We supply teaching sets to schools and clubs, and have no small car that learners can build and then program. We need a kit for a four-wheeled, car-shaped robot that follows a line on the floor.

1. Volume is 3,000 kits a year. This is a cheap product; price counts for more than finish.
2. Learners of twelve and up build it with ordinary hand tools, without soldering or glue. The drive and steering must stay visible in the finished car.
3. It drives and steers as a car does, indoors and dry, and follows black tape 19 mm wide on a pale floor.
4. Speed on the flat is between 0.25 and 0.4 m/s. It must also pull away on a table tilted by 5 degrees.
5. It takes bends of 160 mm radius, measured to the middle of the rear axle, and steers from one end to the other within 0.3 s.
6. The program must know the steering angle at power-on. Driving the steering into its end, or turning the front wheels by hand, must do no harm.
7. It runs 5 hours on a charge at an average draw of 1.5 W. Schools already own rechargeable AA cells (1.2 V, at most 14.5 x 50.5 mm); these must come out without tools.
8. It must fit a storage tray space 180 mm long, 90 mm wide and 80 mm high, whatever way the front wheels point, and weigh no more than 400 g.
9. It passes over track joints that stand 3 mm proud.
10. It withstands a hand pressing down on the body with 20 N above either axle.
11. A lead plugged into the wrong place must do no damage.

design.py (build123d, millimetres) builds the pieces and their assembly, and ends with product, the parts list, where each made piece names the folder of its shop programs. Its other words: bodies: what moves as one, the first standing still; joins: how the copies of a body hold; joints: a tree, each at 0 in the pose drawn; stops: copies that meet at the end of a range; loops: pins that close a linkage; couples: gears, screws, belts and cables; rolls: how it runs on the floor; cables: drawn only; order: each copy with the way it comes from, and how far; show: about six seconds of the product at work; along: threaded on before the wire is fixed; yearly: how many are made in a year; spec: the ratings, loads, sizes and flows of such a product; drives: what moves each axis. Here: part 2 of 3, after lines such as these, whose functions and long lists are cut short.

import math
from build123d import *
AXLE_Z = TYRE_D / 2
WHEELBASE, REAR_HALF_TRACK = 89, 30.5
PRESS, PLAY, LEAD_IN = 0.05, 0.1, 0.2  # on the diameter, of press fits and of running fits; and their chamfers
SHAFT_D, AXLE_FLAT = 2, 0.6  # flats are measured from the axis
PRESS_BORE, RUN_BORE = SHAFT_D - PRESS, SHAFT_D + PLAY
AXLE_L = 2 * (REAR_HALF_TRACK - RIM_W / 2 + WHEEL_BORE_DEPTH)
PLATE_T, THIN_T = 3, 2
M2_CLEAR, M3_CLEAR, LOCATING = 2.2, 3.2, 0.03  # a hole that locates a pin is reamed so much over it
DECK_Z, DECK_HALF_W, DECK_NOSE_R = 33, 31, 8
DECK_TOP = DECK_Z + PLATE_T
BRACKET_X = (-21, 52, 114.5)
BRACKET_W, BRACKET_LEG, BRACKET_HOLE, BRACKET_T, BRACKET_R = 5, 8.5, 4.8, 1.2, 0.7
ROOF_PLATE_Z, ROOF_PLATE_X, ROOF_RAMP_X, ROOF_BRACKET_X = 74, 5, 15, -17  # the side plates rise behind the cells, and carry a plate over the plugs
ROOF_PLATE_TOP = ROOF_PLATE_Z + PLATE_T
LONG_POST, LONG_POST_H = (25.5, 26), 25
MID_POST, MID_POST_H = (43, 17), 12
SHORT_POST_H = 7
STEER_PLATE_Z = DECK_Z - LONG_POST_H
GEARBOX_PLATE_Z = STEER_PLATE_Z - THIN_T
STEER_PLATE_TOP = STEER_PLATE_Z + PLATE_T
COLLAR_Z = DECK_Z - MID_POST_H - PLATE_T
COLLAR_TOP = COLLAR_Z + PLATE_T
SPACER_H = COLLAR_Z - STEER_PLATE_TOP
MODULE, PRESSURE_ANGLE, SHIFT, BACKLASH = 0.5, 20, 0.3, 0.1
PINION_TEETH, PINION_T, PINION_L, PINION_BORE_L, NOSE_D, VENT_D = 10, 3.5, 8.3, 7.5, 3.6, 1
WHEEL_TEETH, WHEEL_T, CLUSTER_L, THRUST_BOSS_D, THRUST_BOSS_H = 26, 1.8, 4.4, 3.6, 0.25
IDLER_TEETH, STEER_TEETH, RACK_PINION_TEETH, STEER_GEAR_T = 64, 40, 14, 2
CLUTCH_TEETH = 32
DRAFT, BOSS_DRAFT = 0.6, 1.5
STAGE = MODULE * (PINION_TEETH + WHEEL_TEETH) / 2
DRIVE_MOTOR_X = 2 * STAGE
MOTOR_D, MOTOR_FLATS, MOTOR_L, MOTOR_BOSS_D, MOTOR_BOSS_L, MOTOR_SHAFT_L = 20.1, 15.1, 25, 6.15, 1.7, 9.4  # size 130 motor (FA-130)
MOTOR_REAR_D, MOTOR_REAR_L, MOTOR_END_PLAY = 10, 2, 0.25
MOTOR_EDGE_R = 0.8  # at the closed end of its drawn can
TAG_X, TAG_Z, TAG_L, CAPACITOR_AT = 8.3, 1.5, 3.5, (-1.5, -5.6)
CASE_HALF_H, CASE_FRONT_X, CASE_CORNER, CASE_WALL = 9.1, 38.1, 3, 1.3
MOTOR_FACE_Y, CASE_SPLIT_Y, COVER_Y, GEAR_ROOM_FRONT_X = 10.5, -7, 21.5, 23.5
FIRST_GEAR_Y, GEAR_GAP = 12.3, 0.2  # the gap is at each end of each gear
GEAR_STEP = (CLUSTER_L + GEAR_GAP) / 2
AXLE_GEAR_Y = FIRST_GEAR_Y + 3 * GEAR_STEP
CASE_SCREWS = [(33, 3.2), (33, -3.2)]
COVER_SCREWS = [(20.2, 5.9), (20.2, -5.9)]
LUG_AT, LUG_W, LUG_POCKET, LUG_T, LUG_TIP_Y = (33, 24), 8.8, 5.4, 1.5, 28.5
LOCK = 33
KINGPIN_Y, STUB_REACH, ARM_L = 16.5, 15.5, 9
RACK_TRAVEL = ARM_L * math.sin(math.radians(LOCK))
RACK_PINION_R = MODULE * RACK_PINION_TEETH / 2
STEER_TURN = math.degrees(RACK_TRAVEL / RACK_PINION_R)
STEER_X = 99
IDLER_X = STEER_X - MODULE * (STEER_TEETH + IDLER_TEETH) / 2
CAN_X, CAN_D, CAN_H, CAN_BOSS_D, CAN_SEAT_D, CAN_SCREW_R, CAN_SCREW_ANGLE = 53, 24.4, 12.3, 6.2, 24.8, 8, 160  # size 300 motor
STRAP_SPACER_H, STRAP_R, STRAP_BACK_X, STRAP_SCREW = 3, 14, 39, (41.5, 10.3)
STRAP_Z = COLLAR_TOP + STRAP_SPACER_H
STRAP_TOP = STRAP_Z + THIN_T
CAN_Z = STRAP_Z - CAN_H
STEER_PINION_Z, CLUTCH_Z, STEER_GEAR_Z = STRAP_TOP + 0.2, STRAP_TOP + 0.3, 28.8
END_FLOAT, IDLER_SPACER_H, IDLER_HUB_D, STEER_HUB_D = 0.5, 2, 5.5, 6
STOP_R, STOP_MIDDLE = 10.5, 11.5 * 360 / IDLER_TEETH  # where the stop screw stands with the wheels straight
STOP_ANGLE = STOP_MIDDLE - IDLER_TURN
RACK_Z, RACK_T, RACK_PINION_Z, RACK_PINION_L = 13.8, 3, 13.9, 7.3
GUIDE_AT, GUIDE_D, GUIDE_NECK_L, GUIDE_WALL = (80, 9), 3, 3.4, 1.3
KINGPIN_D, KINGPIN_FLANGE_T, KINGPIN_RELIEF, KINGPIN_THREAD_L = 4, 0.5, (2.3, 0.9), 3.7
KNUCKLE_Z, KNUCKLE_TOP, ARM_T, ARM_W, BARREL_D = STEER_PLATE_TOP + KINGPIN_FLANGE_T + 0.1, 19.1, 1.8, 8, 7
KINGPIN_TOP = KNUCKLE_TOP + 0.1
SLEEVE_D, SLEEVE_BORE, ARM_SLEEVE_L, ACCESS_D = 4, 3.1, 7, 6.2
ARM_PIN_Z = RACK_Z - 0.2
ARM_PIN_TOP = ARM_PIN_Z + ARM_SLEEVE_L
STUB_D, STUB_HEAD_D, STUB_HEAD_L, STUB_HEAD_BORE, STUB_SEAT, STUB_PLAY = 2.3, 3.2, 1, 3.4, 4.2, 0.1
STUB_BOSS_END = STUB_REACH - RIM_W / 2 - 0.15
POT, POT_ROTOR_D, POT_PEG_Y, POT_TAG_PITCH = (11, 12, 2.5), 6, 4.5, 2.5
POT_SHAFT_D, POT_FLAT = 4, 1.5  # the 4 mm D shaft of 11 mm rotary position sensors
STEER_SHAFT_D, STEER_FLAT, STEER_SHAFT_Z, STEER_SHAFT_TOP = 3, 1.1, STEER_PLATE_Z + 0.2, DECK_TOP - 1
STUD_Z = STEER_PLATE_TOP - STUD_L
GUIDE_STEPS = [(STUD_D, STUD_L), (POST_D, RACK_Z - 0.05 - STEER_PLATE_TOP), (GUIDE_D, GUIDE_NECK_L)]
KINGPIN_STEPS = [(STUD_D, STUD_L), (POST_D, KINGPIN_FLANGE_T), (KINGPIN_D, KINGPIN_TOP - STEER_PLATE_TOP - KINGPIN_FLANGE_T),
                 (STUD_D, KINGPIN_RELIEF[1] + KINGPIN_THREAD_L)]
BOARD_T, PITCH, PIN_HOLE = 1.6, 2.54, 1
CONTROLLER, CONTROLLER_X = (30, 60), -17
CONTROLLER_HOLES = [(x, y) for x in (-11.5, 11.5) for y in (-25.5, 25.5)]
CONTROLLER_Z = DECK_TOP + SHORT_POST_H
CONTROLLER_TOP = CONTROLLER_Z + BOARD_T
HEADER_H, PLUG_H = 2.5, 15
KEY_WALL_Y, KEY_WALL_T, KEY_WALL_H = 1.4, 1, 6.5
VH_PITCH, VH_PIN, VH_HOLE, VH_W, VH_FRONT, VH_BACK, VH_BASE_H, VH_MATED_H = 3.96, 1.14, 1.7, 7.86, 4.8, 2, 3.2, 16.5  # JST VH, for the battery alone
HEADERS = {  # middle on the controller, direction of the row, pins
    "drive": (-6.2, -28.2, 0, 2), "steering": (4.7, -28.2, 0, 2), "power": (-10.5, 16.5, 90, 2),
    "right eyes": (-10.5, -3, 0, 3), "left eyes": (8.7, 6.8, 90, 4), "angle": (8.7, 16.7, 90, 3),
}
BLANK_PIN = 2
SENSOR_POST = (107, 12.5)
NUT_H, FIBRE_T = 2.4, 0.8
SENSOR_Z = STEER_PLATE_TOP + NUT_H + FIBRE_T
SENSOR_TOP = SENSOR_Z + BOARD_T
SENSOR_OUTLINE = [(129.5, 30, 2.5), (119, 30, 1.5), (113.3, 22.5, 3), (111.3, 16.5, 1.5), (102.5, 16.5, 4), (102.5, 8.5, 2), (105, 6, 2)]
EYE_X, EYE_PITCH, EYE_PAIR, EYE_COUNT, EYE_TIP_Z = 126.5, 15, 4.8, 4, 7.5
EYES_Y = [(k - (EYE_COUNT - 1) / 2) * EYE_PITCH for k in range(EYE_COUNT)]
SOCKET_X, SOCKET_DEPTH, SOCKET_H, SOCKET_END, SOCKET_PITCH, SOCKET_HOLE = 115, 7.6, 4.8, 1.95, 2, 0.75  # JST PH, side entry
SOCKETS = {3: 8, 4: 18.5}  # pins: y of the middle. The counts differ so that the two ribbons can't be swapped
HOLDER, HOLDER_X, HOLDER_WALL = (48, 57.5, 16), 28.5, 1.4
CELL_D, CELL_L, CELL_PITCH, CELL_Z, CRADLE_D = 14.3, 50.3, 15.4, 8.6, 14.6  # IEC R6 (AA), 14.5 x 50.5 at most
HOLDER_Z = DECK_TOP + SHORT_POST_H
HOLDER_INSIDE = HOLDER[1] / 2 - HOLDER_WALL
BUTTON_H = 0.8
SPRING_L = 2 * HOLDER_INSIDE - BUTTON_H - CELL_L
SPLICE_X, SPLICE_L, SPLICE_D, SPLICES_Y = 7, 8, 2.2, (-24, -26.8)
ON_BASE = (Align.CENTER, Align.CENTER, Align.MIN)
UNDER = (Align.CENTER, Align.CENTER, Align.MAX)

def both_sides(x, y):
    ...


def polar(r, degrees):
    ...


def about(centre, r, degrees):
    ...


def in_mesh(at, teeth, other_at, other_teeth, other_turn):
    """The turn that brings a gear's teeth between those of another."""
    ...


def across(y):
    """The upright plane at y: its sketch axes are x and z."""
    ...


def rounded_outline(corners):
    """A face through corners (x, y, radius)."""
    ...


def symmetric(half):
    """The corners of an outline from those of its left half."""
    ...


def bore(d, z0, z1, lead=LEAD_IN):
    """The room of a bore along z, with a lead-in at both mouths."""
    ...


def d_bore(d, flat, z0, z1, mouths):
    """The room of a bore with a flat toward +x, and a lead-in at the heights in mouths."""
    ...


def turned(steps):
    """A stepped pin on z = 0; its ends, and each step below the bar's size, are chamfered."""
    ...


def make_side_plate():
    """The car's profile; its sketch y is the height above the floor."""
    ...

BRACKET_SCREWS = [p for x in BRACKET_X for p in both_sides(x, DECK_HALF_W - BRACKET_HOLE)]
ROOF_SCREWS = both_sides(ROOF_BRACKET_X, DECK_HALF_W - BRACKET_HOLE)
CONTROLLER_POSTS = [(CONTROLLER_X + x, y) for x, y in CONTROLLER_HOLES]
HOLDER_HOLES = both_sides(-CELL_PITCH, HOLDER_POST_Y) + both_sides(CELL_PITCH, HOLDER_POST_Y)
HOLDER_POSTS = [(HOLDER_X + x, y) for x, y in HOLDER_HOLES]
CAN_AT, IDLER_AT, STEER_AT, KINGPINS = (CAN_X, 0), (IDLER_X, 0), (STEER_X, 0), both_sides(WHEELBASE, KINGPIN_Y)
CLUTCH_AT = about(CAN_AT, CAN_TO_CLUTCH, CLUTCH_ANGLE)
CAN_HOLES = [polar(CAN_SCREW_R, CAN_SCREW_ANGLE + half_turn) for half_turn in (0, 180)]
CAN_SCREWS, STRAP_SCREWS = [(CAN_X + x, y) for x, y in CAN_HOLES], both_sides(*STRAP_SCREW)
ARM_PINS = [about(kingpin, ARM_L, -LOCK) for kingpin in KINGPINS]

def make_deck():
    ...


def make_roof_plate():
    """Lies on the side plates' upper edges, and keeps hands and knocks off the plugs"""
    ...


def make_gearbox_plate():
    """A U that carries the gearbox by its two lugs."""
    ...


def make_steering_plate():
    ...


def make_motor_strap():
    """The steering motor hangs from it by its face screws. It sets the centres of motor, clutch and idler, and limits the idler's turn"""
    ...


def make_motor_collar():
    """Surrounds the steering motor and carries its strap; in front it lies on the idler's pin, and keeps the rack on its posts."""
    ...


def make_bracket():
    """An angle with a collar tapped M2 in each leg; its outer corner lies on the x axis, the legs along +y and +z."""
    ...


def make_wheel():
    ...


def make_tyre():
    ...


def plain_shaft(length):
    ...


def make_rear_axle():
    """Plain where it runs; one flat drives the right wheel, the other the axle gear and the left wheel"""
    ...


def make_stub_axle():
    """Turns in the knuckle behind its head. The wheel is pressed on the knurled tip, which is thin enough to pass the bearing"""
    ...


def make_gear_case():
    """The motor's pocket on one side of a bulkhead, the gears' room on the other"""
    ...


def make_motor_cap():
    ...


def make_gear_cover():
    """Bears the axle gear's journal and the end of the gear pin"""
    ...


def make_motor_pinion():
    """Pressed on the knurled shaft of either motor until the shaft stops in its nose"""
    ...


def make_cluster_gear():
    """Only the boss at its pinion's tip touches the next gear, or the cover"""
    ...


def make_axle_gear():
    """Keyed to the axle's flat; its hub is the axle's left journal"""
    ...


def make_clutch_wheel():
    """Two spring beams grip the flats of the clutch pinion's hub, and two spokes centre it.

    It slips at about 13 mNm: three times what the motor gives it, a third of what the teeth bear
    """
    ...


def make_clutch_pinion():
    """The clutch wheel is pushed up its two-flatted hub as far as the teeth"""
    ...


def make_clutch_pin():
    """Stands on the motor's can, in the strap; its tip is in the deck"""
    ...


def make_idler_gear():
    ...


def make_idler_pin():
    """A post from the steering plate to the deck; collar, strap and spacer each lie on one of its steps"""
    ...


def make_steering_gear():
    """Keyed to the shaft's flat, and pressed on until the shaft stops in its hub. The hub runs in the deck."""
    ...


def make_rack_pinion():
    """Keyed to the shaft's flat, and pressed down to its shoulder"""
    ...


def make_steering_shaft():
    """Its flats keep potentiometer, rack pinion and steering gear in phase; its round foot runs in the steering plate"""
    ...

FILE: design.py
def make_rack():
    """The tie rod; a slot at each end takes a knuckle's pin. Origin: between the kingpins.

    It slides on two posts 18 apart and 15.4 behind its teeth, so it would take a friction of 0.58 to wedge it
    """
    datum = STEER_X - RACK_PINION_R - SHIFT * MODULE - WHEELBASE
    tip, root, guide_x = datum + MODULE, datum - 1.25 * MODULE, GUIDE_AT[0] - WHEELBASE
    pin_back, pin_front = ARM_L * math.cos(math.radians(LOCK)) - 0.1, ARM_L + 0.1
    ear, bar_w, slot_l = (SLEEVE_D + PLAY) / 2 + 1.4, GUIDE_D + PLAY + 2 * GUIDE_WALL, 2 * RACK_TRAVEL - PLAY / 2  # the slots end on the posts at either lock
    bar_end = GUIDE_AT[1] + slot_l / 2 + bar_w / 2
    half = [(tip, 9.8, 0), (pin_front + ear, 12, 2), (pin_front + ear, KINGPIN_Y + ear, 3), (pin_back - ear, KINGPIN_Y + ear, 3), (pin_back - ear, 7.5, 3.5),
            (guide_x + bar_w / 2, 7.5, 2), (guide_x + bar_w / 2, bar_end, 2.7), (guide_x - bar_w / 2, bar_end, 2.7)]
    gap = lambda x: math.pi * MODULE / 4 + BACKLASH / 4 + (x - datum) * math.tan(math.radians(PRESSURE_ANGLE))
    with BuildPart() as rack:
        extrude(rounded_outline(symmetric(half)), RACK_T)
        with BuildSketch():
            with GridLocations(0, math.pi * MODULE, 1, 11):
                Polygon((root, -gap(root)), (tip + 0.1, -gap(tip + 0.1)), (tip + 0.1, gap(tip + 0.1)), (root, gap(root)), align=None)
            with Locations(both_sides(guide_x, GUIDE_AT[1])):
                SlotCenterToCenter(slot_l, GUIDE_D + PLAY, rotation=90)
            with Locations(both_sides((pin_back + pin_front) / 2, KINGPIN_Y)):
                SlotCenterToCenter(pin_front - pin_back, SLEEVE_D + PLAY)
            with Locations((-0.3, 0)):
                RectangleRounded(7, 9, 2)
        extrude(amount=RACK_T, mode=Mode.SUBTRACT)
    return rack.part


def make_guide_post():
    """The rack lies on its foot and slides along its neck"""
    return turned(GUIDE_STEPS)


def make_kingpin():
    """The knuckle turns on its journal; the lock nut is tightened on its shoulder, and leaves the knuckle free"""
    relief_d, relief_w = KINGPIN_RELIEF
    with BuildPart() as kingpin:
        add(turned(KINGPIN_STEPS))
        with BuildSketch(Plane.XY.offset(KINGPIN_TOP - STUD_Z)):  # the thread's relief
            Circle(KINGPIN_D / 2)
            Circle(relief_d / 2, mode=Mode.SUBTRACT)
        extrude(amount=relief_w, mode=Mode.SUBTRACT)
    return kingpin.part


WINDOW_W, WINDOW_H = KINGPIN_D + 0.4, 2 * (KNUCKLE_TOP - ARM_T - AXLE_Z)


def stub_way(reach):
    """The room that a right knuckle leaves for its stub axle: a window wider than the kingpin's bore, the head's pocket and the bearing."""
    mouth = WINDOW_W / 2 + reach * math.tan(math.radians(DRAFT))
    with BuildPart(mode=Mode.PRIVATE) as way:
        with BuildSketch():
            Circle(WINDOW_W / 2)
            Polygon((WINDOW_W / 2, 0), (mouth, reach), (-mouth, reach), (-WINDOW_W / 2, 0), align=None)
        extrude(amount=WINDOW_H / 2, both=True)
        for d, end in ((STUB_HEAD_BORE, STUB_SEAT), (STUB_D + PLAY, STUB_BOSS_END)):
            with BuildSketch(across(0)):
                Circle(d / 2)
            extrude(amount=end)
    return way.part


def make_right_knuckle():
    """Origin: on the kingpin at axle height. The arm points forward, the stub axle's bearing to the right."""
    top, bottom, eye_top = KNUCKLE_TOP - AXLE_Z, KNUCKLE_Z - AXLE_Z, ARM_PIN_TOP - 0.1 - AXLE_Z
    with BuildPart() as knuckle:
        with BuildSketch(Plane.XY.offset(top)):
            Circle(BARREL_D / 2)
        extrude(amount=bottom - top, taper=1)
        with BuildSketch(across(0)) as boss:
            Polygon((-2.7, -2.8), (2.7, -2.8), (2.8, top), (-2.8, top), align=None)
            fillet(boss.vertices().group_by(Axis.Y)[0], 2.4)
        extrude(amount=STUB_BOSS_END)
        with BuildSketch(Plane.XY.offset(top)) as arm:
            Circle(ARM_W / 2)
            Rectangle(ARM_L + 3.5, ARM_W, align=(Align.MIN, Align.CENTER))
            fillet(arm.vertices().group_by(Axis.X)[-1], 1.2)
        extrude(amount=-ARM_T)
        add(bore(KINGPIN_D + PLAY, bottom, top), mode=Mode.SUBTRACT)
        with BuildSketch(Plane.XY.offset(top)):
            with Locations((ARM_L, 0)):
                Circle(BARREL_D / 2 - 0.1)
        extrude(amount=eye_top - top, taper=BOSS_DRAFT)
        with Locations((ARM_L, 0)):  # the sleeve is pressed right through the eye, so that screw and nut clamp only metal
            add(bore(SLEEVE_D - PRESS, top - ARM_T, eye_top), mode=Mode.SUBTRACT)
        add(stub_way(BARREL_D), mode=Mode.SUBTRACT)
    return knuckle.part


def make_left_knuckle():
    with BuildPart() as knuckle:
        add(mirror(make_right_knuckle(), Plane.XZ, mode=Mode.PRIVATE))
    return knuckle.part


# ======== Circuit boards, bare ========


def header_pins(name):
    """Where the pins of one of the controller's headers stand on the board."""
    x, y, angle, pins = HEADERS[name]
    return [about((x, y), (k - (pins - 1) / 2) * (VH_PITCH if name == "power" else PITCH), angle) for k in range(pins)]


def make_controller_board():
    with BuildPart() as board:
        with BuildSketch():
            RectangleRounded(*CONTROLLER, 1)
            with Locations(CONTROLLER_HOLES):
                Circle(M2_CLEAR / 2, mode=Mode.SUBTRACT)
            for name in HEADERS:
                with Locations(header_pins(name)):
                    Circle((VH_HOLE if name == "power" else PIN_HOLE) / 2, mode=Mode.SUBTRACT)
        extrude(amount=BOARD_T)
    return board.part


EMITTERS = [(EYE_X, y - EYE_PAIR / 2) for y in EYES_Y]
RECEIVERS = [(EYE_X, y + EYE_PAIR / 2) for y in EYES_Y]


def make_sensor_board():
    with BuildPart() as board:
        extrude(rounded_outline(symmetric(SENSOR_OUTLINE)), BOARD_T)
        with BuildSketch():
            with Locations(both_sides(*SENSOR_POST)):
                Circle(M3_CLEAR / 2)
            with Locations(EMITTERS + RECEIVERS):
                with GridLocations(PITCH, 0, 2, 1):
                    Circle(0.45)
            for pins, y in SOCKETS.items():
                with Locations((SOCKET_X, y)):
                    with GridLocations(0, SOCKET_PITCH, 1, pins):
                        Circle(SOCKET_HOLE / 2)
        extrude(amount=BOARD_T, mode=Mode.SUBTRACT)
    return board.part


# ======== Bought units ========


def make_drive_motor():
    """Size 130 can; the shaft leaves along +z from the front face at z = 0."""
    with BuildPart() as motor:
        with BuildSketch():
            Circle(MOTOR_D / 2)
            Rectangle(MOTOR_D, MOTOR_FLATS, mode=Mode.INTERSECT)
        extrude(amount=-MOTOR_L)
        fillet(motor.edges().group_by(Axis.Z)[-1], MOTOR_EDGE_R)
        Cylinder(MOTOR_BOSS_D / 2, MOTOR_BOSS_L, align=ON_BASE)
        Cylinder(MOTOR_REAR_D / 2, MOTOR_L + MOTOR_REAR_L, align=UNDER)
        with Locations((-TAG_X, -TAG_Z, -MOTOR_L), (TAG_X, -TAG_Z, -MOTOR_L)):
            Box(0.4, 2, TAG_L, align=UNDER)
        Cylinder(SHAFT_D / 2 + 0.02, 3 * MOTOR_L, mode=Mode.SUBTRACT)
        with Locations((0, 0, -MOTOR_L / 2)):
            Cylinder(6.7, MOTOR_L - 6, mode=Mode.SUBTRACT)
    return motor.part


def make_drive_rotor():
    with BuildPart() as rotor:
        with Locations((0, 0, -MOTOR_L - MOTOR_REAR_L)):
            add(plain_shaft(MOTOR_L + MOTOR_REAR_L + MOTOR_SHAFT_L))
        with Locations((0, 0, -MOTOR_L / 2)):
            Cylinder(6.3, MOTOR_L - 6.2)
    return rotor.part


CAN_TAGS = [polar(CAN_D / 2 + 1.5, angle) for angle in (215, 230)]
CAN_TAG_Z, CAN_SEAM_Z, CAN_THREAD_L = 2, 2.4, 2.6


def make_steering_motor():
    """Size 300 flat can, standing on z = 0."""
    with BuildPart() as motor:
        Cylinder(CAN_D / 2, CAN_H, align=ON_BASE)
        fillet(motor.edges().filter_by(GeomType.CIRCLE), 0.7)
        with BuildSketch(Plane.XY.offset(CAN_SEAM_Z)):  # where the can is crimped over its end cap
            Circle(CAN_D / 2)
            Circle(CAN_D / 2 - 0.25, mode=Mode.SUBTRACT)
        extrude(amount=0.4, mode=Mode.SUBTRACT)
        with Locations((0, 0, -0.8)):
            Cylinder(CAN_BOSS_D / 2, CAN_H + 2.3, align=ON_BASE)
        with Locations([(x, y, CAN_H) for x, y in CAN_HOLES]):
            Cylinder(1, CAN_THREAD_L, align=UNDER, mode=Mode.SUBTRACT)
        for x, y in CAN_TAGS:
            with Locations(Location((x, y, CAN_TAG_Z), (0, 0, math.degrees(math.atan2(y, x))))):
                Box(2, 1.4, 0.4, align=(Align.MAX, Align.CENTER, Align.CENTER))
        Cylinder(SHAFT_D / 2 + 0.02, 2 * CAN_H, align=ON_BASE, mode=Mode.SUBTRACT)
        with Locations((0, 0, CAN_H / 2)):
            Cylinder(8.4, CAN_H - 6, mode=Mode.SUBTRACT)
    return motor.part


def make_steering_rotor():
    with BuildPart() as rotor:
        with Locations((0, 0, 0.1)):
            add(plain_shaft(STEER_PINION_Z + PINION_BORE_L - CAN_Z - 0.1))
        with Locations((0, 0, CAN_H / 2)):
            Cylinder(8, CAN_H - 6.2)
    return rotor.part


def make_potentiometer():
    """Hollow-shaft angle sensor whose two pegs keep it from turning; the rack pinion keeps it down"""
    with BuildPart() as pot:
        with BuildSketch():
            RectangleRounded(POT[0], POT[1], 1.5)
            Circle(POT_ROTOR_D / 2 + 0.05, mode=Mode.SUBTRACT)
        extrude(amount=POT[2])
        with Locations(both_sides(0, POT_PEG_Y)):
            Cylinder(RUN_BORE / 2 - 0.02, 2, align=UNDER)
        with Locations([(-POT[0] / 2, k * POT_TAG_PITCH, 1.1) for k in (-1, 0, 1)]):
            Box(2, 1, 0.3, align=(Align.MAX, Align.CENTER, Align.CENTER))
    return pot.part


def make_potentiometer_rotor():
    with BuildPart() as rotor:
        with Locations((0, 0, 0.1)):
            Cylinder(POT_ROTOR_D / 2, POT[2] - 0.1, align=ON_BASE)
        add(d_bore(POT_SHAFT_D + 0.04, POT_FLAT + 0.02, 0, POT[2], mouths=[POT[2]]), mode=Mode.SUBTRACT)
    return rotor.part


def make_capacitor():
    """A disc whose leads lie along the drive motor's tags; the origin is on the motor's axis."""
    wire = 0.5
    with BuildPart() as disc:
        with Locations(CAPACITOR_AT):
            Cylinder(2, 1.6, align=ON_BASE)
        fillet(disc.edges().filter_by(GeomType.CIRCLE), 0.6)
        x, y = CAPACITOR_AT
        for side in (-1, 1):
            tag, inner = side * (TAG_X - 0.2), side * (TAG_X - 0.2 - wire)
            with BuildSketch(Plane.XY.offset(0.55)):
                Polygon((x, y), (tag, -2), (tag, TAG_Z + 1), (inner, TAG_Z + 1), (inner, -1.7), (x, y + wire), align=None)
            extrude(amount=wire, dir=(0, 0, 1))
    return disc.part


def make_battery_holder():
    """Open holder for three AA cells, which lie along y."""
    length, width, height = HOLDER
    cells = [(k * CELL_PITCH, CELL_Z) for k in (-1, 0, 1)]
    with BuildPart() as holder:
        with BuildSketch(across(0)) as end:
            Rectangle(length, height, align=(Align.CENTER, Align.MIN))
            fillet(end.vertices().group_by(Axis.Y)[-1], 6.5)
        extrude(amount=width / 2, both=True)
        with BuildSketch(across(0)):
            with Locations([(x, HOLDER_WALL + CRADLE_D / 2) for x, _ in cells]):
                Circle(CRADLE_D / 2)
            Polygon((-CELL_PITCH + 5, CELL_Z - 5.2), (CELL_PITCH - 5, CELL_Z - 5.2), (CELL_PITCH + 5.2, CELL_Z + 5), (CELL_PITCH + 5.2, height),
                    (-CELL_PITCH - 5.2, height), (-CELL_PITCH - 5.2, CELL_Z + 5), align=None)
        extrude(amount=HOLDER_INSIDE, both=True, mode=Mode.SUBTRACT)
        with BuildSketch(Plane.YZ):  # finger notches
            with Locations((0, height)):
                RectangleRounded(18, 19, 3)
        extrude(amount=length / 2, both=True, mode=Mode.SUBTRACT)
        for side in (-1, 1):
            with BuildSketch(across(side * width / 2)):  # rings round the contacts, and the tool's windows
                with Locations(cells):
                    Circle(4.6)
                    Circle(4.1, mode=Mode.SUBTRACT)
                with Locations((side * CELL_PITCH / 2, 6.5)):
                    Rectangle(2, 6)
                with Locations((side * 10.5, 1), (side * 6.5, 1), (-side * 8.5, 1.2)):
                    Rectangle(2.4, 2.6)
            extrude(amount=0.5, both=True, mode=Mode.SUBTRACT)
        with Locations([(x, y, HOLDER_WALL) for x, y in HOLDER_HOLES]):
            CounterSinkHole(M2_CLEAR / 2, 2.25, counter_sink_angle=90)
            Cylinder(2.3, 1, align=ON_BASE, mode=Mode.SUBTRACT)
        for place, contact in holder_contacts():
            add(place * contact, mode=Mode.SUBTRACT)
        with Locations([on_end_wall(k, side) for k, side in ((-1, -1), (0, 1), (1, -1))]):
            Cylinder(1.2, HOLDER_WALL, align=UNDER, mode=Mode.SUBTRACT)
    return holder.part


def eyelet():
    """A riveted contact button; z = 0 is the inside of the holder's end wall."""
    with BuildPart(mode=Mode.PRIVATE) as rivet:
        with BuildSketch(Plane.XZ):
            Polygon((0, BUTTON_H), (2, BUTTON_H), (2.8, 0.3), (2.8, 0), (1.2, 0), (1.2, -HOLDER_WALL), (2, -HOLDER_WALL), (1.7, -HOLDER_WALL - 0.5),
                    (0.8, -HOLDER_WALL - 0.5), (0.8, 0), (0, 0), align=None)
        revolve(axis=Axis.Z)
    return rivet.part


def contact_spring():
    with BuildPart(mode=Mode.PRIVATE) as spring:
        with BuildSketch(Plane.XZ):
            Polygon((0, 0), (4.2, 0), (2.4, SPRING_L + 0.2), (1.8, SPRING_L + 0.2), (3.5, 0.3), (0, 0.3), align=None)
        revolve(axis=Axis.Z)
        Cylinder(0.6, HOLDER_WALL, align=UNDER)
    return spring.part


def make_cell_link():
    """Joins one cell's plus to the next cell's minus."""
    with BuildPart() as link:
        add(eyelet())
        Box(CELL_PITCH, 1.5, 0.3, align=(Align.MIN, Align.CENTER, Align.MIN))
        with Locations((CELL_PITCH, 0)):
            add(contact_spring())
    return link.part


PLUS_TAG_Z = 1.2


def make_plus_contact():
    """Its wire runs through the holder's floor to a tag at the far end"""
    drop = CELL_Z - PLUS_TAG_Z
    with BuildPart() as contact:
        add(eyelet())
        Box(1, drop, 0.3, align=(Align.CENTER, Align.MIN, Align.MIN))
        with Locations((0, drop)):
            Box(7, 0.6, 0.3, align=(Align.MAX, Align.CENTER, Align.MIN))
        with Locations((-6.7, drop)):
            Box(0.6, 0.6, HOLDER[1] - HOLDER_WALL + 1.4, align=ON_BASE)
    return contact.part


def make_minus_contact():
    with BuildPart() as contact:
        add(contact_spring())
        with Locations((0, 0, -HOLDER_WALL)):
            Cylinder(1.6, 0.6, align=UNDER)
    return contact.part


def on_end_wall(cell, side):
    """Where a contact sits in the holder: at a cell (-1, 0, 1), on the right (-1) or left (1) wall."""
    return Pos(cell * CELL_PITCH, side * HOLDER_INSIDE, CELL_Z) * Rot(side * 90, 0, 0)


def holder_contacts():
    link = make_cell_link()
    return [(on_end_wall(-1, -1), link), (on_end_wall(0, 1), link), (on_end_wall(1, -1), make_plus_contact()), (on_end_wall(-1, 1), make_minus_contact())]


def make_cell():
    with BuildPart() as cell:
        Cylinder(CELL_D / 2, CELL_L - 1.2, align=ON_BASE)
        fillet(cell.edges().filter_by(GeomType.CIRCLE), 0.5)
        Cylinder(2.55, CELL_L, align=ON_BASE)
    return cell.part


def contacts(pins):
    """The positions of a header or its plug that carry a contact."""
    return [k for k in range(pins) if pins < 4 or k != BLANK_PIN]


def contact_places(pins):
    return [((k - (pins - 1) / 2) * PITCH, 0) for k in contacts(pins)]


def pin_header(pins):
    """Polarised 2.54 mm header along x, standing on the board's top at z = 0; its key wall is toward +y."""
    with BuildPart() as header:
        with Locations((0, -PITCH / 2)):
            Box(pins * PITCH, PITCH / 2 + KEY_WALL_Y + KEY_WALL_T, HEADER_H, align=(Align.CENTER, Align.MIN, Align.MIN))
        with Locations((0, KEY_WALL_Y)):
            Box(pins * PITCH - 1.8, KEY_WALL_T, HEADER_H + KEY_WALL_H, align=(Align.CENTER, Align.MIN, Align.MIN))
        with Locations((0, 0, -3)):
            with Locations(contact_places(pins)):
                Box(0.64, 0.64, 3 + HEADER_H + 6, align=ON_BASE)
    return header.part


def header_plug(pins):
    """Crimp housing whose two ribs straddle the key wall; turned round, its deeper face meets that wall."""
    front = 1.9
    with BuildPart() as plug:
        with Locations((0, -front)):
            Box(pins * PITCH, front + PITCH / 2, PLUG_H, align=(Align.CENTER, Align.MIN, Align.MIN))
        with GridLocations(pins * PITCH - 0.8, 0, 2, 1):
            Box(0.8, KEY_WALL_Y + KEY_WALL_T, KEY_WALL_H, align=(Align.CENTER, Align.MIN, Align.MIN))
        with Locations(contact_places(pins)):
            Box(0.62, 0.62, 6.5, align=ON_BASE, mode=Mode.SUBTRACT)
            with Locations((0, -front, 6.5)):
                Box(1.3, 0.8, 2, mode=Mode.SUBTRACT)
            with Locations((0, 0, PLUG_H)):
                Box(1.8, 1.8, 0.6, align=UNDER, mode=Mode.SUBTRACT)
    return plug.part


VH_WALL_W, VH_WALL_T, VH_WALL_H, VH_PIN_H = 5.5, 1.2, 9.4, 7.7


def make_battery_header():
    """JST VH, along x, with its lock wall toward +y. Its plug fits no other header, so the cells can't bypass the fuse and the switch."""
    with BuildPart() as header:
        with Locations((0, -VH_FRONT)):
            Box(VH_W, VH_FRONT + VH_BACK, VH_BASE_H, align=(Align.CENTER, Align.MIN, Align.MIN))
        with Locations((0, VH_BACK)):
            Box(VH_WALL_W, VH_WALL_T, VH_WALL_H, align=(Align.CENTER, Align.MIN, Align.MIN))
        with Locations((0, 0, -3)):
            with GridLocations(VH_PITCH, 0, 2, 1):
                Box(VH_PIN, VH_PIN, 3 + VH_BASE_H + VH_PIN_H, align=ON_BASE)
    return header.part


def make_battery_plug():
    height, wall_top = VH_MATED_H - VH_BASE_H, VH_WALL_H - VH_BASE_H
    with BuildPart() as plug:
        with Locations((0, -VH_FRONT)):
            Box(VH_W, VH_FRONT + VH_BACK - 0.1, height, align=(Align.CENTER, Align.MIN, Align.MIN))
        with Locations((0, 0, wall_top + 0.5)):
            Box(VH_WALL_W - 1.5, VH_BACK + VH_WALL_T + 0.5, 1.5, align=(Align.CENTER, Align.MIN, Align.MIN))
        with Locations((0, VH_BACK + VH_WALL_T + 0.1, wall_top / 2)):
            Box(VH_WALL_W - 1.5, 1, height - wall_top / 2 - 1, align=(Align.CENTER, Align.MIN, Align.MIN))
        with GridLocations(VH_PITCH, 0, 2, 1):
            Box(VH_PIN - 0.02, VH_PIN - 0.02, VH_PIN_H + 0.5, align=ON_BASE, mode=Mode.SUBTRACT)
            with Locations((0, 0, height)):
                Box(2.8, 2.8, 0.6, align=UNDER, mode=Mode.SUBTRACT)
    return plug.part


def socket_width(pins):
    return (pins - 1) * SOCKET_PITCH + 2 * SOCKET_END


def make_sensor_socket(pins=3):
    """Its pins stand on the y axis; the mouth, with its keyway, faces +x."""
    depth, width, height = SOCKET_DEPTH, socket_width(pins), SOCKET_H
    with BuildPart() as socket:
        with Locations((-1.35, 0)):
            Box(depth, width, height, align=(Align.MIN, Align.CENTER, Align.MIN))
        with Locations((depth - 1.35, 0, height / 2)):
            Box(4.5, width - 1.2, height - 1.4, align=(Align.MAX, Align.CENTER, Align.CENTER), mode=Mode.SUBTRACT)
            Box(4.5, 2, height / 2, align=(Align.MAX, Align.CENTER, Align.MIN), mode=Mode.SUBTRACT)
        with GridLocations(0, SOCKET_PITCH, 1, pins):
            Box(0.5, 0.5, 3, align=UNDER)
    return socket.part


SENSOR_PLUG_L, SENSOR_PLUG_Z = 6, SENSOR_TOP + SOCKET_H / 2
SENSOR_PLUG_X = SOCKET_X + SOCKET_DEPTH - 1.35 - 4.5


def make_sensor_plug(pins=3):
    with BuildPart() as plug:
        Box(SENSOR_PLUG_L, socket_width(pins) - 1.16, SOCKET_H - 1.36, align=(Align.MIN, Align.CENTER, Align.CENTER))
        Box(SENSOR_PLUG_L, 1.8, SOCKET_H / 2, align=(Align.MIN, Align.CENTER, Align.MIN))
    return plug.part


def make_eye():
    """A 3 mm lens that looks down from its tip at z = 0, on two leads."""
    with BuildPart() as eye:
        Cylinder(1.5, 5.2, align=ON_BASE)
        fillet(eye.edges().sort_by(Axis.Z)[0], 1.4)
        with Locations((0, 0, 4.2)):
            Cylinder(1.9, 1, align=ON_BASE)
            with GridLocations(PITCH, 0, 2, 1):
                Box(0.6, 0.6, SENSOR_TOP + 0.5 - EYE_TIP_Z - 4.2, align=ON_BASE)
    return eye.part


# ======== Fasteners ========

PAN_HEADS = {2: (4, 1.6), 2.2: (4.2, 1.8), 3: (5.6, 2.4)}  # ISO 7045, ISO 7049


def cross_recess(d, top):
    with BuildPart(mode=Mode.PRIVATE) as recess:
        with Locations((0, 0, top)):
            Cone(0.2 * d, 0.55 * d, 0.5 * d, align=UNDER)
        with BuildSketch(Plane.XY.offset(top)):
            Rectangle(2 * d, 0.25 * d)
            Rectangle(0.25 * d, 2 * d)
        extrude(amount=-d, mode=Mode.INTERSECT)
    return recess.part


def pan_screw(d, length, point=0.12):
    head_d, head_h = PAN_HEADS[d]
    with BuildPart() as screw:
        Cylinder(head_d / 2, head_h, align=ON_BASE)
        fillet(screw.edges().sort_by(Axis.Z)[-1], 0.5 * head_h)
        Cylinder(d / 2, length, align=UNDER)
        chamfer(screw.edges().sort_by(Axis.Z)[0], point * d)
        add(cross_recess(d, head_h), mode=Mode.SUBTRACT)
    return screw.part


def button_screw(d, length):
    with BuildPart() as screw:  # ISO 7380
        rim, crown, height = 0.95 * d, 0.4 * d, 0.55 * d
        with BuildSketch(Plane.XZ):
            with BuildLine():
                Polyline((crown, height), (0, height), (0, -length), (0.38 * d, -length), (d / 2, 0.12 * d - length), (d / 2, 0), (rim, 0), (rim, 0.25))
                RadiusArc((rim, 0.25), (crown, height), -d)
            make_face()
        revolve(axis=Axis.Z)
        with BuildSketch(Plane.XY.offset(height)):
            RegularPolygon(d / 3, 6, major_radius=False)
        extrude(amount=-0.35 * d, mode=Mode.SUBTRACT)
    return screw.part


def countersunk_screw(d, length):
    with BuildPart() as screw:
        Cone(d / 2, 1.12 * d, 0.62 * d, align=UNDER)
        Cylinder(d / 2, length, align=UNDER)
        add(cross_recess(d, 0), mode=Mode.SUBTRACT)
    return screw.part


def hexagon(d, flats, height, collar=0.0):
    """A nut or a standoff, tapped through; a lock nut has a collar."""
    with BuildPart() as nut:
        Cylinder(flats * 0.58, height, align=ON_BASE)
        chamfer(nut.edges().filter_by(GeomType.CIRCLE), flats * 0.07)
        with BuildSketch():
            RegularPolygon(flats / 2, 6, major_radius=False)
        extrude(amount=height, mode=Mode.INTERSECT)
        if collar:
            Cylinder(flats / 2 - 0.15, height + collar, align=ON_BASE)
            fillet(nut.edges().sort_by(Axis.Z)[-1], 0.4 * collar)
        Cylinder(d / 2, height + collar, align=ON_BASE, mode=Mode.SUBTRACT)
    return nut.part


def tube(outside, inside, length):
    with BuildPart() as ring:
        Cylinder(outside / 2, length, align=ON_BASE)
        Cylinder(inside / 2, length, align=ON_BASE, mode=Mode.SUBTRACT)
    return ring.part


# ======== Places ========

SIDES = (-1, 1)  # right, left
HEAD_DOWN, TO_LEFT, TO_RIGHT = Rot(180, 0, 0), Rot(-90, 0, 0), Rot(90, 0, 0)
OUTWARD = {-1: TO_RIGHT, 1: TO_LEFT}
GEARBOX, HOLDER_AT = Pos(0, 0, AXLE_Z), Pos(HOLDER_X, 0, HOLDER_Z)
KNUCKLES = {side: Pos(WHEELBASE, side * KINGPIN_Y, AXLE_Z) * Rot(0, 0, -LOCK) for side in SIDES}
AXLE_TURN = 90 - 18 * 360 / WHEEL_TEETH  # a whole number of teeth from the axle gear's mesh
WHEELS = [Pos(0, side * REAR_HALF_TRACK, AXLE_Z) * OUTWARD[side] * Rot(0, 0, side * AXLE_TURN) for side in SIDES]
WHEELS += [KNUCKLES[side] * Pos(0, side * STUB_REACH, 0) * OUTWARD[side] for side in SIDES]
STOP_AT = about(IDLER_AT, STOP_R, STOP_ANGLE)
CLUTCH_TURN = in_mesh(CLUTCH_AT, PINION_TEETH, IDLER_AT, IDLER_TEETH, STOP_ANGLE)
STEER_PINION_TURN = in_mesh(CAN_AT, PINION_TEETH, CLUTCH_AT, CLUTCH_TEETH, CLUTCH_TURN)


def in_gearbox(x, y, turn=0):
    return Pos(x, y, AXLE_Z) * TO_LEFT * Rot(0, 0, turn)


def on_controller(name, z):
    x, y, angle, _ = HEADERS[name]
    return Pos(CONTROLLER_X + x, y, CONTROLLER_TOP + z) * Rot(0, 0, angle)


def standing(places, z, turn=Rot(0, 0, 0)):
    return [Pos(x, y, z) * turn for x, y in places]


if __name__ == "__main__":
    side_plate, bracket, wheel, tyre, stub_axle = make_side_plate(), make_bracket(), make_wheel(), make_tyre(), make_stub_axle()
    pinion, cluster, guide_post, cell, link, eye = make_motor_pinion(), make_cluster_gear(), make_guide_post(), make_cell(), make_cell_link(), make_eye()
    m2x4, m2x5, m2x6, m2x8, m2x10 = (pan_screw(2, length) for length in (4, 5, 6, 8, 10))
    m3x8, m3x14, m3x20 = (pan_screw(3, length) for length in (8, 14, 20))
    m2_nut, arm_screw, kingpin = hexagon(2, 4, 1.6), button_screw(3, 12), make_kingpin()
    m3_nut, lock_nut, tapper = hexagon(3, 5.5, NUT_H), hexagon(3, 5.5, NUT_H, 1.6), pan_screw(2.2, 9.5, 0.35)
    short_post, mid_post, long_post = hexagon(2, 4.3, SHORT_POST_H), hexagon(3, 4.7, MID_POST_H), hexagon(3, 4.7, LONG_POST_H)
    header2, header3, plug2, plug3 = pin_header(2), pin_header(3), header_plug(2), header_plug(3)
    two_pin, three_pin = ("drive", "steering"), ("right eyes", "angle")
    studs, deck_posts = [IDLER_AT] + both_sides(*GUIDE_AT) + KINGPINS, both_sides(*LONG_POST) + both_sides(*MID_POST)
    on_steering_shaft = lambda z: Pos(STEER_X, 0, z) * Rot(0, 0, STEER_TURN)
    on_clutch_pin = Pos(*CLUTCH_AT, CLUTCH_Z) * Rot(0, 0, CLUTCH_TURN)

    assembly = Compound(children=[
        Pos(0, 0, DECK_Z) * make_deck(),  # Deck-1
        *[Pos(0, y, 0) * TO_RIGHT * side_plate for y in (-DECK_HALF_W, DECK_HALF_W + THIN_T)],  # Side plate
        Pos(0, 0, GEARBOX_PLATE_Z) * make_gearbox_plate(),  # Gearbox plate-1
        Pos(0, 0, STEER_PLATE_Z) * make_steering_plate(),  # Steering plate-1
        Pos(0, 0, COLLAR_Z) * make_motor_collar(),  # Motor collar-1
        *[Pos(x, side * DECK_HALF_W, DECK_Z) * (HEAD_DOWN if side > 0 else Rot(0, 180, 0)) * bracket for x in BRACKET_X for side in SIDES],  # Bracket
        *[place * m2x5 for place in standing(BRACKET_SCREWS, DECK_TOP)],  # Screw M2x5
        *[Pos(x, side * (DECK_HALF_W + THIN_T), DECK_Z - BRACKET_HOLE) * OUTWARD[side] * m2x5 for x in BRACKET_X for side in SIDES],  # Screw M2x5
        *[place * long_post for place in standing(both_sides(*LONG_POST), STEER_PLATE_Z)],  # Long standoff
        *[place * mid_post for place in standing(both_sides(*MID_POST), COLLAR_TOP)],  # Middle standoff
        *[place * tube(5.6, 3, SPACER_H) for place in standing(both_sides(*MID_POST), STEER_PLATE_TOP)],  # Collar spacer
        *[place * m3x8 for place in standing(deck_posts, DECK_TOP) + standing(both_sides(*LONG_POST), GEARBOX_PLATE_Z, HEAD_DOWN)],  # Screw M3x8
        *[place * m3x20 for place in standing(both_sides(*MID_POST), GEARBOX_PLATE_Z, HEAD_DOWN)],  # Screw M3x20

        GEARBOX * make_gear_case(),  # Gear case-1
        GEARBOX * make_motor_cap(),  # Motor cap-1
        GEARBOX * make_gear_cover(),  # Gear cover-1
        *[GEARBOX * Pos(x, CASE_SPLIT_Y - 1.5, z) * TO_RIGHT * tapper for x, z in CASE_SCREWS],  # Case screw
        *[GEARBOX * Pos(x, COVER_Y + CASE_WALL, z) * TO_LEFT * tapper for x, z in COVER_SCREWS],  # Case screw
        in_gearbox(DRIVE_MOTOR_X, MOTOR_FACE_Y) * make_drive_motor(),  # Drive motor-1
        in_gearbox(DRIVE_MOTOR_X, MOTOR_FACE_Y) * make_drive_rotor(),  # Drive rotor-1
        GEARBOX * Pos(DRIVE_MOTOR_X, MOTOR_FACE_Y - MOTOR_L - MOTOR_REAR_L - 0.1, 0) * TO_RIGHT * make_capacitor(),  # Motor capacitor-1

        in_gearbox(DRIVE_MOTOR_X, MOTOR_FACE_Y + MOTOR_SHAFT_L - PINION_BORE_L, 90) * pinion,  # Motor pinion-1
        in_gearbox(STAGE, MOTOR_FACE_Y + 0.1) * plain_shaft(12),  # Gear pin-1
        in_gearbox(STAGE, FIRST_GEAR_Y) * cluster,  # Cluster gear-1
        in_gearbox(0, FIRST_GEAR_Y + GEAR_STEP, 90) * cluster,  # Cluster gear-2
        in_gearbox(STAGE, FIRST_GEAR_Y + 2 * GEAR_STEP) * cluster,  # Cluster gear-3
        in_gearbox(0, AXLE_GEAR_Y, AXLE_TURN) * make_axle_gear(),  # Axle gear-1
        in_gearbox(0, -AXLE_L / 2, AXLE_TURN) * make_rear_axle(),  # Rear axle-1
        *[place * m3x8 for place in standing(both_sides(*LUG_AT), GEARBOX_PLATE_Z, HEAD_DOWN)],  # Nylon screw
        *[place * m3_nut for place in standing(both_sides(*LUG_AT), STEER_PLATE_Z + LUG_T, Rot(0, 0, 30))],  # Nylon nut
        *[place * wheel for place in WHEELS],  # Wheel
        *[place * tyre for place in WHEELS],  # Tyre

        Pos(CAN_X, 0, CAN_Z) * make_steering_motor(),  # Steering motor-1
        Pos(CAN_X, 0, CAN_Z) * make_steering_rotor(),  # Steering rotor-1
        Pos(0, 0, STRAP_Z) * make_motor_strap(),  # Motor strap-1
        *[place * m2x4 for place in standing(CAN_SCREWS, STRAP_TOP)],  # Screw M2x4
        *[place * tube(4, 2, STRAP_SPACER_H) for place in standing(STRAP_SCREWS, COLLAR_TOP)],  # Strap spacer
        *[place * m2x10 for place in standing(STRAP_SCREWS, COLLAR_Z, HEAD_DOWN)],  # Screw M2x10
        *[place * m2_nut for place in standing(STRAP_SCREWS, STRAP_TOP)],  # Nut M2
        Pos(CAN_X, 0, STEER_PINION_Z) * Rot(0, 0, STEER_PINION_TURN) * pinion,  # Motor pinion-2
        Pos(*CLUTCH_AT, STRAP_Z) * make_clutch_pin(),  # Clutch pin-1
        on_clutch_pin * make_clutch_wheel(),  # Clutch wheel-1
        on_clutch_pin * make_clutch_pinion(),  # Clutch pinion-1
        Pos(IDLER_X, 0, STEER_GEAR_Z) * Rot(0, 0, STOP_ANGLE) * make_idler_gear(),  # Idler gear-1
        Pos(IDLER_X, 0, STUD_Z) * make_idler_pin(),  # Idler pin-1
        Pos(IDLER_X, 0, DECK_Z - IDLER_SPACER_H) * tube(5, RUN_BORE, IDLER_SPACER_H),  # Idler spacer-1
        Pos(*STOP_AT, STEER_GEAR_Z + STEER_GEAR_T) * m2x8,  # Stop screw-1
        Pos(*STOP_AT, STEER_GEAR_Z) * HEAD_DOWN * hexagon(2, 4, 1.6, 0.6),  # Stop nut-1
        on_steering_shaft(STEER_SHAFT_Z) * make_steering_shaft(),  # Steering shaft-1
        on_steering_shaft(STEER_GEAR_Z) * make_steering_gear(),  # Steering gear-1
        on_steering_shaft(RACK_PINION_Z) * make_rack_pinion(),  # Rack pinion-1
        Pos(STEER_X, 0, STEER_PLATE_TOP) * make_potentiometer(),  # Potentiometer-1
        on_steering_shaft(STEER_PLATE_TOP) * make_potentiometer_rotor(),  # Potentiometer rotor-1
        Pos(WHEELBASE, -RACK_TRAVEL, RACK_Z) * make_rack(),  # Rack-1
        *[place * guide_post for place in standing(both_sides(*GUIDE_AT), STUD_Z)],  # Guide post
        *[place * kingpin for place in standing(KINGPINS, STUD_Z)],  # Kingpin
        *[place * m3_nut for place in standing(studs, STEER_PLATE_Z, HEAD_DOWN)],  # Nut M3
        KNUCKLES[-1] * make_right_knuckle(),  # Right knuckle-1
        KNUCKLES[1] * make_left_knuckle(),  # Left knuckle-1
        *[KNUCKLES[side] * Pos(0, side * (STUB_SEAT - STUB_PLAY), 0) * OUTWARD[side] * stub_axle for side in SIDES],  # Stub axle
        *[place * lock_nut for place in standing(KINGPINS, KINGPIN_TOP)],  # Lock nut
        *[place * tube(SLEEVE_D, SLEEVE_BORE, ARM_SLEEVE_L) for place in standing(ARM_PINS, ARM_PIN_Z)],  # Arm sleeve
        *[place * arm_screw for place in standing(ARM_PINS, ARM_PIN_Z, HEAD_DOWN)],  # Arm screw
        *[place * lock_nut for place in standing(ARM_PINS, ARM_PIN_TOP)],  # Lock nut

        Pos(0, 0, SENSOR_Z) * make_sensor_board(),  # Sensor board-1
        *[place * m3x14 for place in standing(both_sides(*SENSOR_POST), STEER_PLATE_Z, HEAD_DOWN)],  # Screw M3x14
        *[place * m3_nut for place in standing(both_sides(*SENSOR_POST), STEER_PLATE_TOP)],  # Nut M3
        *[place * tube(8, SLEEVE_BORE, FIBRE_T) for place in standing(both_sides(*SENSOR_POST), STEER_PLATE_TOP + NUT_H)],  # Fibre washer
        *[place * lock_nut for place in standing(both_sides(*SENSOR_POST), SENSOR_TOP)],  # Lock nut
        *[place * eye for place in standing(EMITTERS, EYE_TIP_Z)],  # IR emitter
        *[place * eye for place in standing(RECEIVERS, EYE_TIP_Z)],  # Phototransistor
        Pos(SOCKET_X, SOCKETS[3], SENSOR_TOP) * make_sensor_socket(3),  # Sensor socket-1
        Pos(SOCKET_X, SOCKETS[4], SENSOR_TOP) * make_sensor_socket(4),  # Wide sensor socket-1
        Pos(SENSOR_PLUG_X, SOCKETS[3], SENSOR_PLUG_Z) * make_sensor_plug(3),  # Sensor plug-1
        Pos(SENSOR_PLUG_X, SOCKETS[4], SENSOR_PLUG_Z) * make_sensor_plug(4),  # Wide sensor plug-1

        *[place * short_post for place in standing(CONTROLLER_POSTS + HOLDER_POSTS, DECK_TOP)],  # Short standoff
        *[place * m2x6 for place in standing(CONTROLLER_POSTS + HOLDER_POSTS, DECK_Z, HEAD_DOWN)],  # Screw M2x6
        Pos(CONTROLLER_X, 0, CONTROLLER_Z) * make_controller_board(),  # Controller board-1
        *[place * m2x5 for place in standing(CONTROLLER_POSTS, CONTROLLER_TOP)],  # Screw M2x5
        *[on_controller(name, 0) * header2 for name in two_pin],  # Two-pin header
        *[on_controller(name, 0) * header3 for name in three_pin],  # Three-pin header
        *[on_controller(name, HEADER_H) * plug2 for name in two_pin],  # Two-pin plug
        *[on_controller(name, HEADER_H) * plug3 for name in three_pin],  # Three-pin plug
        on_controller("left eyes", 0) * pin_header(4),  # Four-pin header-1
        on_controller("left eyes", HEADER_H) * header_plug(4),  # Four-pin plug-1
        on_controller("power", 0) * make_battery_header(),  # Battery header-1
        on_controller("power", VH_BASE_H) * make_battery_plug(),  # Battery plug-1
        *[Pos(SPLICE_X, y, DECK_TOP + SPLICE_D / 2) * Rot(0, 90, 0) * tube(SPLICE_D, 1.2, SPLICE_L) for y in SPLICES_Y],  # Lead splice
        HOLDER_AT * make_battery_holder(),  # Battery holder-1
        *[HOLDER_AT * on_end_wall(k, side) * link for k, side in ((-1, -1), (0, 1))],  # Cell link
        HOLDER_AT * on_end_wall(1, -1) * make_plus_contact(),  # Plus contact-1
        HOLDER_AT * on_end_wall(-1, 1) * make_minus_contact(),  # Minus contact-1
        *[place * countersunk_screw(2, 4) for place in standing(HOLDER_POSTS, HOLDER_Z + HOLDER_WALL)],  # Holder screw
        *[HOLDER_AT * on_end_wall(k, side) * Pos(0, 0, SPRING_L) * cell for k, side in ((-1, 1), (0, -1), (1, 1))],  # Cell

        Pos(0, 0, ROOF_PLATE_Z) * make_roof_plate(),  # Roof plate-1
        *[Pos(ROOF_BRACKET_X, side * DECK_HALF_W, ROOF_PLATE_Z) * (HEAD_DOWN if side > 0 else Rot(0, 180, 0)) * bracket for side in SIDES],  # Bracket
        *[place * m2x5 for place in standing(ROOF_SCREWS, ROOF_PLATE_TOP)],  # Screw M2x5
        *[Pos(ROOF_BRACKET_X, side * (DECK_HALF_W + THIN_T), ROOF_PLATE_Z - BRACKET_HOLE) * OUTWARD[side] * m2x5 for side in SIDES],  # Screw M2x5
    ])


# ======== The product ========


def copies(piece, *numbers):
    return [f"{piece}-{n}" for n in numbers]


def made(folder, material, finish):
    return {"folder": folder, "material": material, "finish": finish}


def bought(name, material, finish, grams, **more):
    return {"bought": name, "material": material, "finish": finish, "grams": grams, **more}


def thread(male, d, start, end):
    return {"male": male, "d": d, "pitch": {2: 0.4, 3: 0.5}[d], "from": start, "to": end}


def standoff(d, length, grams):
    return bought(f"hexagon standoff M{d} x {length}, female", "brass C360", "brass", grams, threads=[thread(False, d, [0, 0, 0], [0, 0, length])])


def tapped_spacer(size, d, length, grams):
    return bought(f"round standoff {size} x {length}, tapped M{d} through", "PC", "clear", grams, threads=[thread(False, d, [0, 0, 0], [0, 0, length])])


def unit(v):
    return [c / math.hypot(*v) for c in v]


def lead(d, finish, start, points, end):
    """A wire on the frame; start and end are its directions at its two terminals."""
    ways = [start]
    for a, b, c in zip(points, points[1:], points[2:]):
        ways.append([u + v for u, v in zip(unit([q - p for p, q in zip(a, b)]), unit([q - p for p, q in zip(b, c)]))])
    return {"d": d, "finish": finish, "through": [["frame", list(p), unit(w)] for p, w in zip(points, ways + [end])]}


def plug_top(name, pin):
    x, y = header_pins(name)[pin]
    return CONTROLLER_X + x, y, CONTROLLER_TOP + (VH_MATED_H if name == "power" else HEADER_H + PLUG_H) - 0.6


def ribbon(header, way, end_at, end_pitch, end):
    """Three cores side by side from a plug on the controller."""
    return [lead(CORE_D, "white plastic", UP, [plug_top(header, pin), *[(x, y + k * (CORE_D + 0.05), z) for x, y, z in way],
                                                   (end_at[0], end_at[1] + k * end_pitch, end_at[2])], end)
            for k, pin in zip((-1, 0, 1), contacts(HEADERS[header][3]))]


UP, DOWN, FORWARD, BACK, LEFT, RIGHT = [0, 0, 1], [0, 0, -1], [1, 0, 0], [-1, 0, 0], [0, 1, 0], [0, -1, 0]
CORE_D, LEAD_D, THIN_D = 1.3, 1.4, 1
MOTOR_TAGS = [(DRIVE_MOTOR_X + side * TAG_X, MOTOR_FACE_Y - MOTOR_L - TAG_L + 0.8, AXLE_Z + TAG_Z) for side in SIDES]
SPLICE_Z = DECK_TOP + SPLICE_D / 2
SENSOR_PLUG_ENDS = [(SENSOR_PLUG_X + SENSOR_PLUG_L, y, SENSOR_PLUG_Z) for y in (SOCKETS[3], SOCKETS[4] + SOCKET_PITCH / 2)]  # the wide plug's first way is empty
STAGE_RATIO = WHEEL_TEETH / PINION_TEETH
RIGHT_STUB, LEFT_STUB = ([side * c for c in (*polar(1, 90 - LOCK), 0)] for side in SIDES)
HOLDER_UNIT = "battery holder 3 x AA, open, with contacts"
DRIVE_UNIT = "DC motor size 130, knurled shaft, 3.6 V 2 W, 9000 rpm, stall 2.7 mNm at 1.2 A"
STEER_UNIT = "DC motor size 300, knurled shaft, 3.6 V 0.5 W, 4200 rpm, stall 3 mNm at 0.47 A"
POT_UNIT = "hollow-shaft potentiometer 10k, 330 degrees, for a 4 mm D shaft"
CONTROLLER_HEADERS, CONTROLLER_PLUGS = (copies(f"Two-pin {part}", 1, 2) + copies(f"Three-pin {part}", 1, 2) + [f"Four-pin {part}-1", f"Battery {part}-1"]
                                        for part in ("header", "plug"))
SENSOR_SOCKETS, SENSOR_PLUGS = ([f"Sensor {part}-1", f"Wide sensor {part}-1"] for part in ("socket", "plug"))


def hinge(name, moves, at, axis, on="frame", **more):
    return {"name": name, "type": "hinge", "on": on, "moves": moves, "at": list(at), "axis": axis, **more}


def put(names, way=None, travel=30):
    return {"put": names, **({"from": way, "travel": travel} if way else {})}


def wheel_group(n):
    return {"group": f"wheel {n}", "steps": [put([f"Wheel-{n}"]), put([f"Tyre-{n}"], {1: RIGHT, 2: LEFT, 3: RIGHT_STUB, 4: LEFT_STUB}[n], 15)]}


def corner_group(name, n, outward):
    return {"group": name, "steps": [put([f"{name.capitalize()} knuckle-1"]), put([f"Arm sleeve-{n}"], UP),
                                     put([f"Stub axle-{n}"], [-c for c in outward], 25), put([f"@wheel {n + 2}"], outward, 15)]}


product = {
    "name": "DAGU line-following racer",
    "yearly": 3000,
    "pieces": {
        "Deck": made("deck", "PC", "clear"),
        "Roof plate": made("roof_plate", "PC", "clear"),
        "Side plate": made("side_plate", "PC", "clear"),
        "Gearbox plate": made("gearbox_plate", "PC", "clear"),
        "Steering plate": made("steering_plate", "PC", "clear"),
        "Motor collar": made("motor_collar", "PC", "clear"),
        "Motor strap": made("motor_strap", "PC", "clear"),
        "Bracket": made("bracket", "steel DC01", "nickel"),
        "Wheel": made("wheel", "acetal (POM)", "black plastic"),
        "Tyre": made("tyre", "rubber NR", "black rubber"),
        "Rear axle": made("rear_axle", "stainless steel 303", "stainless steel"),
        "Stub axle": made("stub_axle", "stainless steel 304", "stainless steel"),
        "Gear case": made("gear_case", "ABS", "clear"),
        "Motor cap": made("motor_cap", "ABS", "black plastic"),
        "Gear cover": made("gear_cover", "ABS", "clear"),
        "Motor pinion": made("motor_pinion", "acetal (POM)", "white plastic"),
        "Cluster gear": made("cluster_gear", "acetal (POM)", "white plastic"),
        "Axle gear": made("axle_gear", "acetal (POM)", "white plastic"),
        "Clutch wheel": made("clutch_wheel", "acetal (POM)", "white plastic"),
        "Clutch pinion": made("clutch_pinion", "acetal (POM)", "white plastic"),
        "Clutch pin": made("clutch_pin", "stainless steel 303", "stainless steel"),
        "Idler gear": made("idler_gear", "acetal (POM)", "white plastic"),
        "Idler pin": made("idler_pin", "brass C360", "brass"),
        "Steering gear": made("steering_gear", "acetal (POM)", "white plastic"),
        "Rack pinion": made("rack_pinion", "acetal (POM)", "white plastic"),
        "Steering shaft": made("steering_shaft", "brass C360", "brass"),
        "Rack": made("rack", "acetal (POM)", "#9a9ca0 plastic"),
        "Guide post": made("guide_post", "brass C360", "brass"),
        "Kingpin": made("kingpin", "stainless steel 303", "stainless steel"),
        "Right knuckle": made("right_knuckle", "acetal (POM)", "#9a9ca0 plastic"),
        "Left knuckle": made("left_knuckle", "acetal (POM)", "#9a9ca0 plastic"),
        "Controller board": made("controller_board", "FR4", "#1d4f91 plastic"),
        "Sensor board": made("sensor_board", "FR4", "#1d4f91 plastic"),

        "Drive motor": bought(DRIVE_UNIT, "steel", "zinc steel", 12),
        "Drive rotor": bought(DRIVE_UNIT, "steel", "steel", 5),
        "Steering motor": bought(STEER_UNIT, "steel", "zinc steel", 16,
                                 threads=[thread(False, 2, [x, y, CAN_H], [x, y, CAN_H - CAN_THREAD_L]) for x, y in CAN_HOLES]),
        "Steering rotor": bought(STEER_UNIT, "steel", "steel", 6),
        "Potentiometer": bought(POT_UNIT, "PA6", "black plastic", 0.4),
        "Potentiometer rotor": bought(POT_UNIT, "PA6", "white plastic", 0.1),
        "Motor capacitor": bought("ceramic disc capacitor 100 nF 50 V", "copper", "#a8a294 plastic", 0.1),
        "Battery holder": bought(HOLDER_UNIT, "PP", "black plastic", 10),
        "Cell link": bought(HOLDER_UNIT, "spring steel", "nickel", 0.5, flexible=True),
        "Plus contact": bought(HOLDER_UNIT, "brass C260", "nickel", 0.4),
        "Minus contact": bought(HOLDER_UNIT, "spring steel", "nickel", 0.3, flexible=True),
        "Cell": {"bought": "CELL AA", "finish": "#ec6a1a plastic", "grams": 29},  # NiMH, 1.2 V, 2700 mAh
        "Two-pin header": bought("polarised pin header 1 x 2, 2.54 mm, 3 A", "brass C260", "black plastic", 0.2),
        "Three-pin header": bought("polarised pin header 1 x 3, 2.54 mm, 3 A", "brass C260", "black plastic", 0.3),
        "Two-pin plug": bought("crimp plug 1 x 2, keyed, 2.54 mm, 3 A", "PA6", "black plastic", 0.3),
        "Three-pin plug": bought("crimp plug 1 x 3, keyed, 2.54 mm, 3 A", "PA6", "black plastic", 0.4),
        "Four-pin header": bought("polarised pin header 1 x 4, third pin left out, 2.54 mm, 3 A", "brass C260", "black plastic", 0.3),
        "Four-pin plug": bought("crimp plug 1 x 4, keyed, third way blanked, 2.54 mm, 3 A", "PA6", "black plastic", 0.5),
        "Battery header": bought("JST VH header, 2 pins, top entry, 10 A", "brass C260", "black plastic", 0.6),
        "Battery plug": bought("JST VH plug, 2 pins, keyed, 10 A", "PA6", "black plastic", 0.9),
        "Sensor socket": bought("JST PH socket, 3 pins, side entry, 2 A", "brass C260", "black plastic", 0.3),
        "Sensor plug": bought("JST PH plug, 3 pins, keyed, 2 A", "PA6", "black plastic", 0.2),
        "Wide sensor socket": bought("JST PH socket, 4 pins, side entry, 2 A", "brass C260", "black plastic", 0.4),
        "Wide sensor plug": bought("JST PH plug, 4 pins, keyed, 2 A", "PA6", "black plastic", 0.25),
        "Lead splice": bought("butt splice terminal in heat-shrink sleeve", "copper", "black rubber", 0.1),
        "IR emitter": bought("infrared LED 3 mm, 940 nm, 20 mA", "copper", "#c9ccd2 plastic", 0.15),
        "Phototransistor": bought("phototransistor 3 mm, 940 nm", "copper", "#24242c plastic", 0.15),

        "Long standoff": standoff(3, LONG_POST_H, 2.6),
        "Middle standoff": standoff(3, MID_POST_H, 1.2),
        "Short standoff": standoff(2, SHORT_POST_H, 0.7),
        "Collar spacer": tapped_spacer(5.6, 3, SPACER_H, 0.15),
        "Strap spacer": tapped_spacer(4, 2, STRAP_SPACER_H, 0.03),
        "Idler spacer": bought("spacer 5 x 2.1 x 2", "aluminium 6061-T6", "aluminium", 0.1),
        "Arm sleeve": bought("spacer sleeve 4 x 3.1 x 7", "brass C360", "nickel", 0.3),
        "Fibre washer": bought("fibre washer 8 x 3.1 x 0.8", "phenolic laminate", "#b3161c plastic", 0.05),
        "Nylon screw": bought("nylon pan head screw M3 x 8", "PA6", "white plastic", 0.15, threads=[thread(True, 3, [0, 0, 0], [0, 0, -8])]),
        "Nylon nut": bought("nylon nut M3", "PA6", "white plastic", 0.05, threads=[thread(False, 3, [0, 0, 0], [0, 0, NUT_H])]),
        "Gear pin": {"bought": "ISO2338 2x12"},
        "Case screw": {"bought": "TAPPING 2.2x9.5"},
        "Holder screw": {"bought": "ISO10642 M2x4", "finish": "zinc steel"},
        "Stop screw": {"bought": "ISO7045 M2x8", "finish": "brass"},
        **{f"Screw {size}": {"bought": f"ISO7045 {size}"} for size in ("M2x4", "M2x5", "M2x6", "M2x10", "M3x8", "M3x14", "M3x20")},
        "Arm screw": {"bought": "ISO7380 M3x12"},
        "Stop nut": {"bought": "ISO10511 M2"},
        "Nut M2": {"bought": "ISO4032 M2"},
        "Nut M3": {"bought": "ISO4032 M3"},
        "Lock nut": {"bought": "ISO10511 M3"},
    },
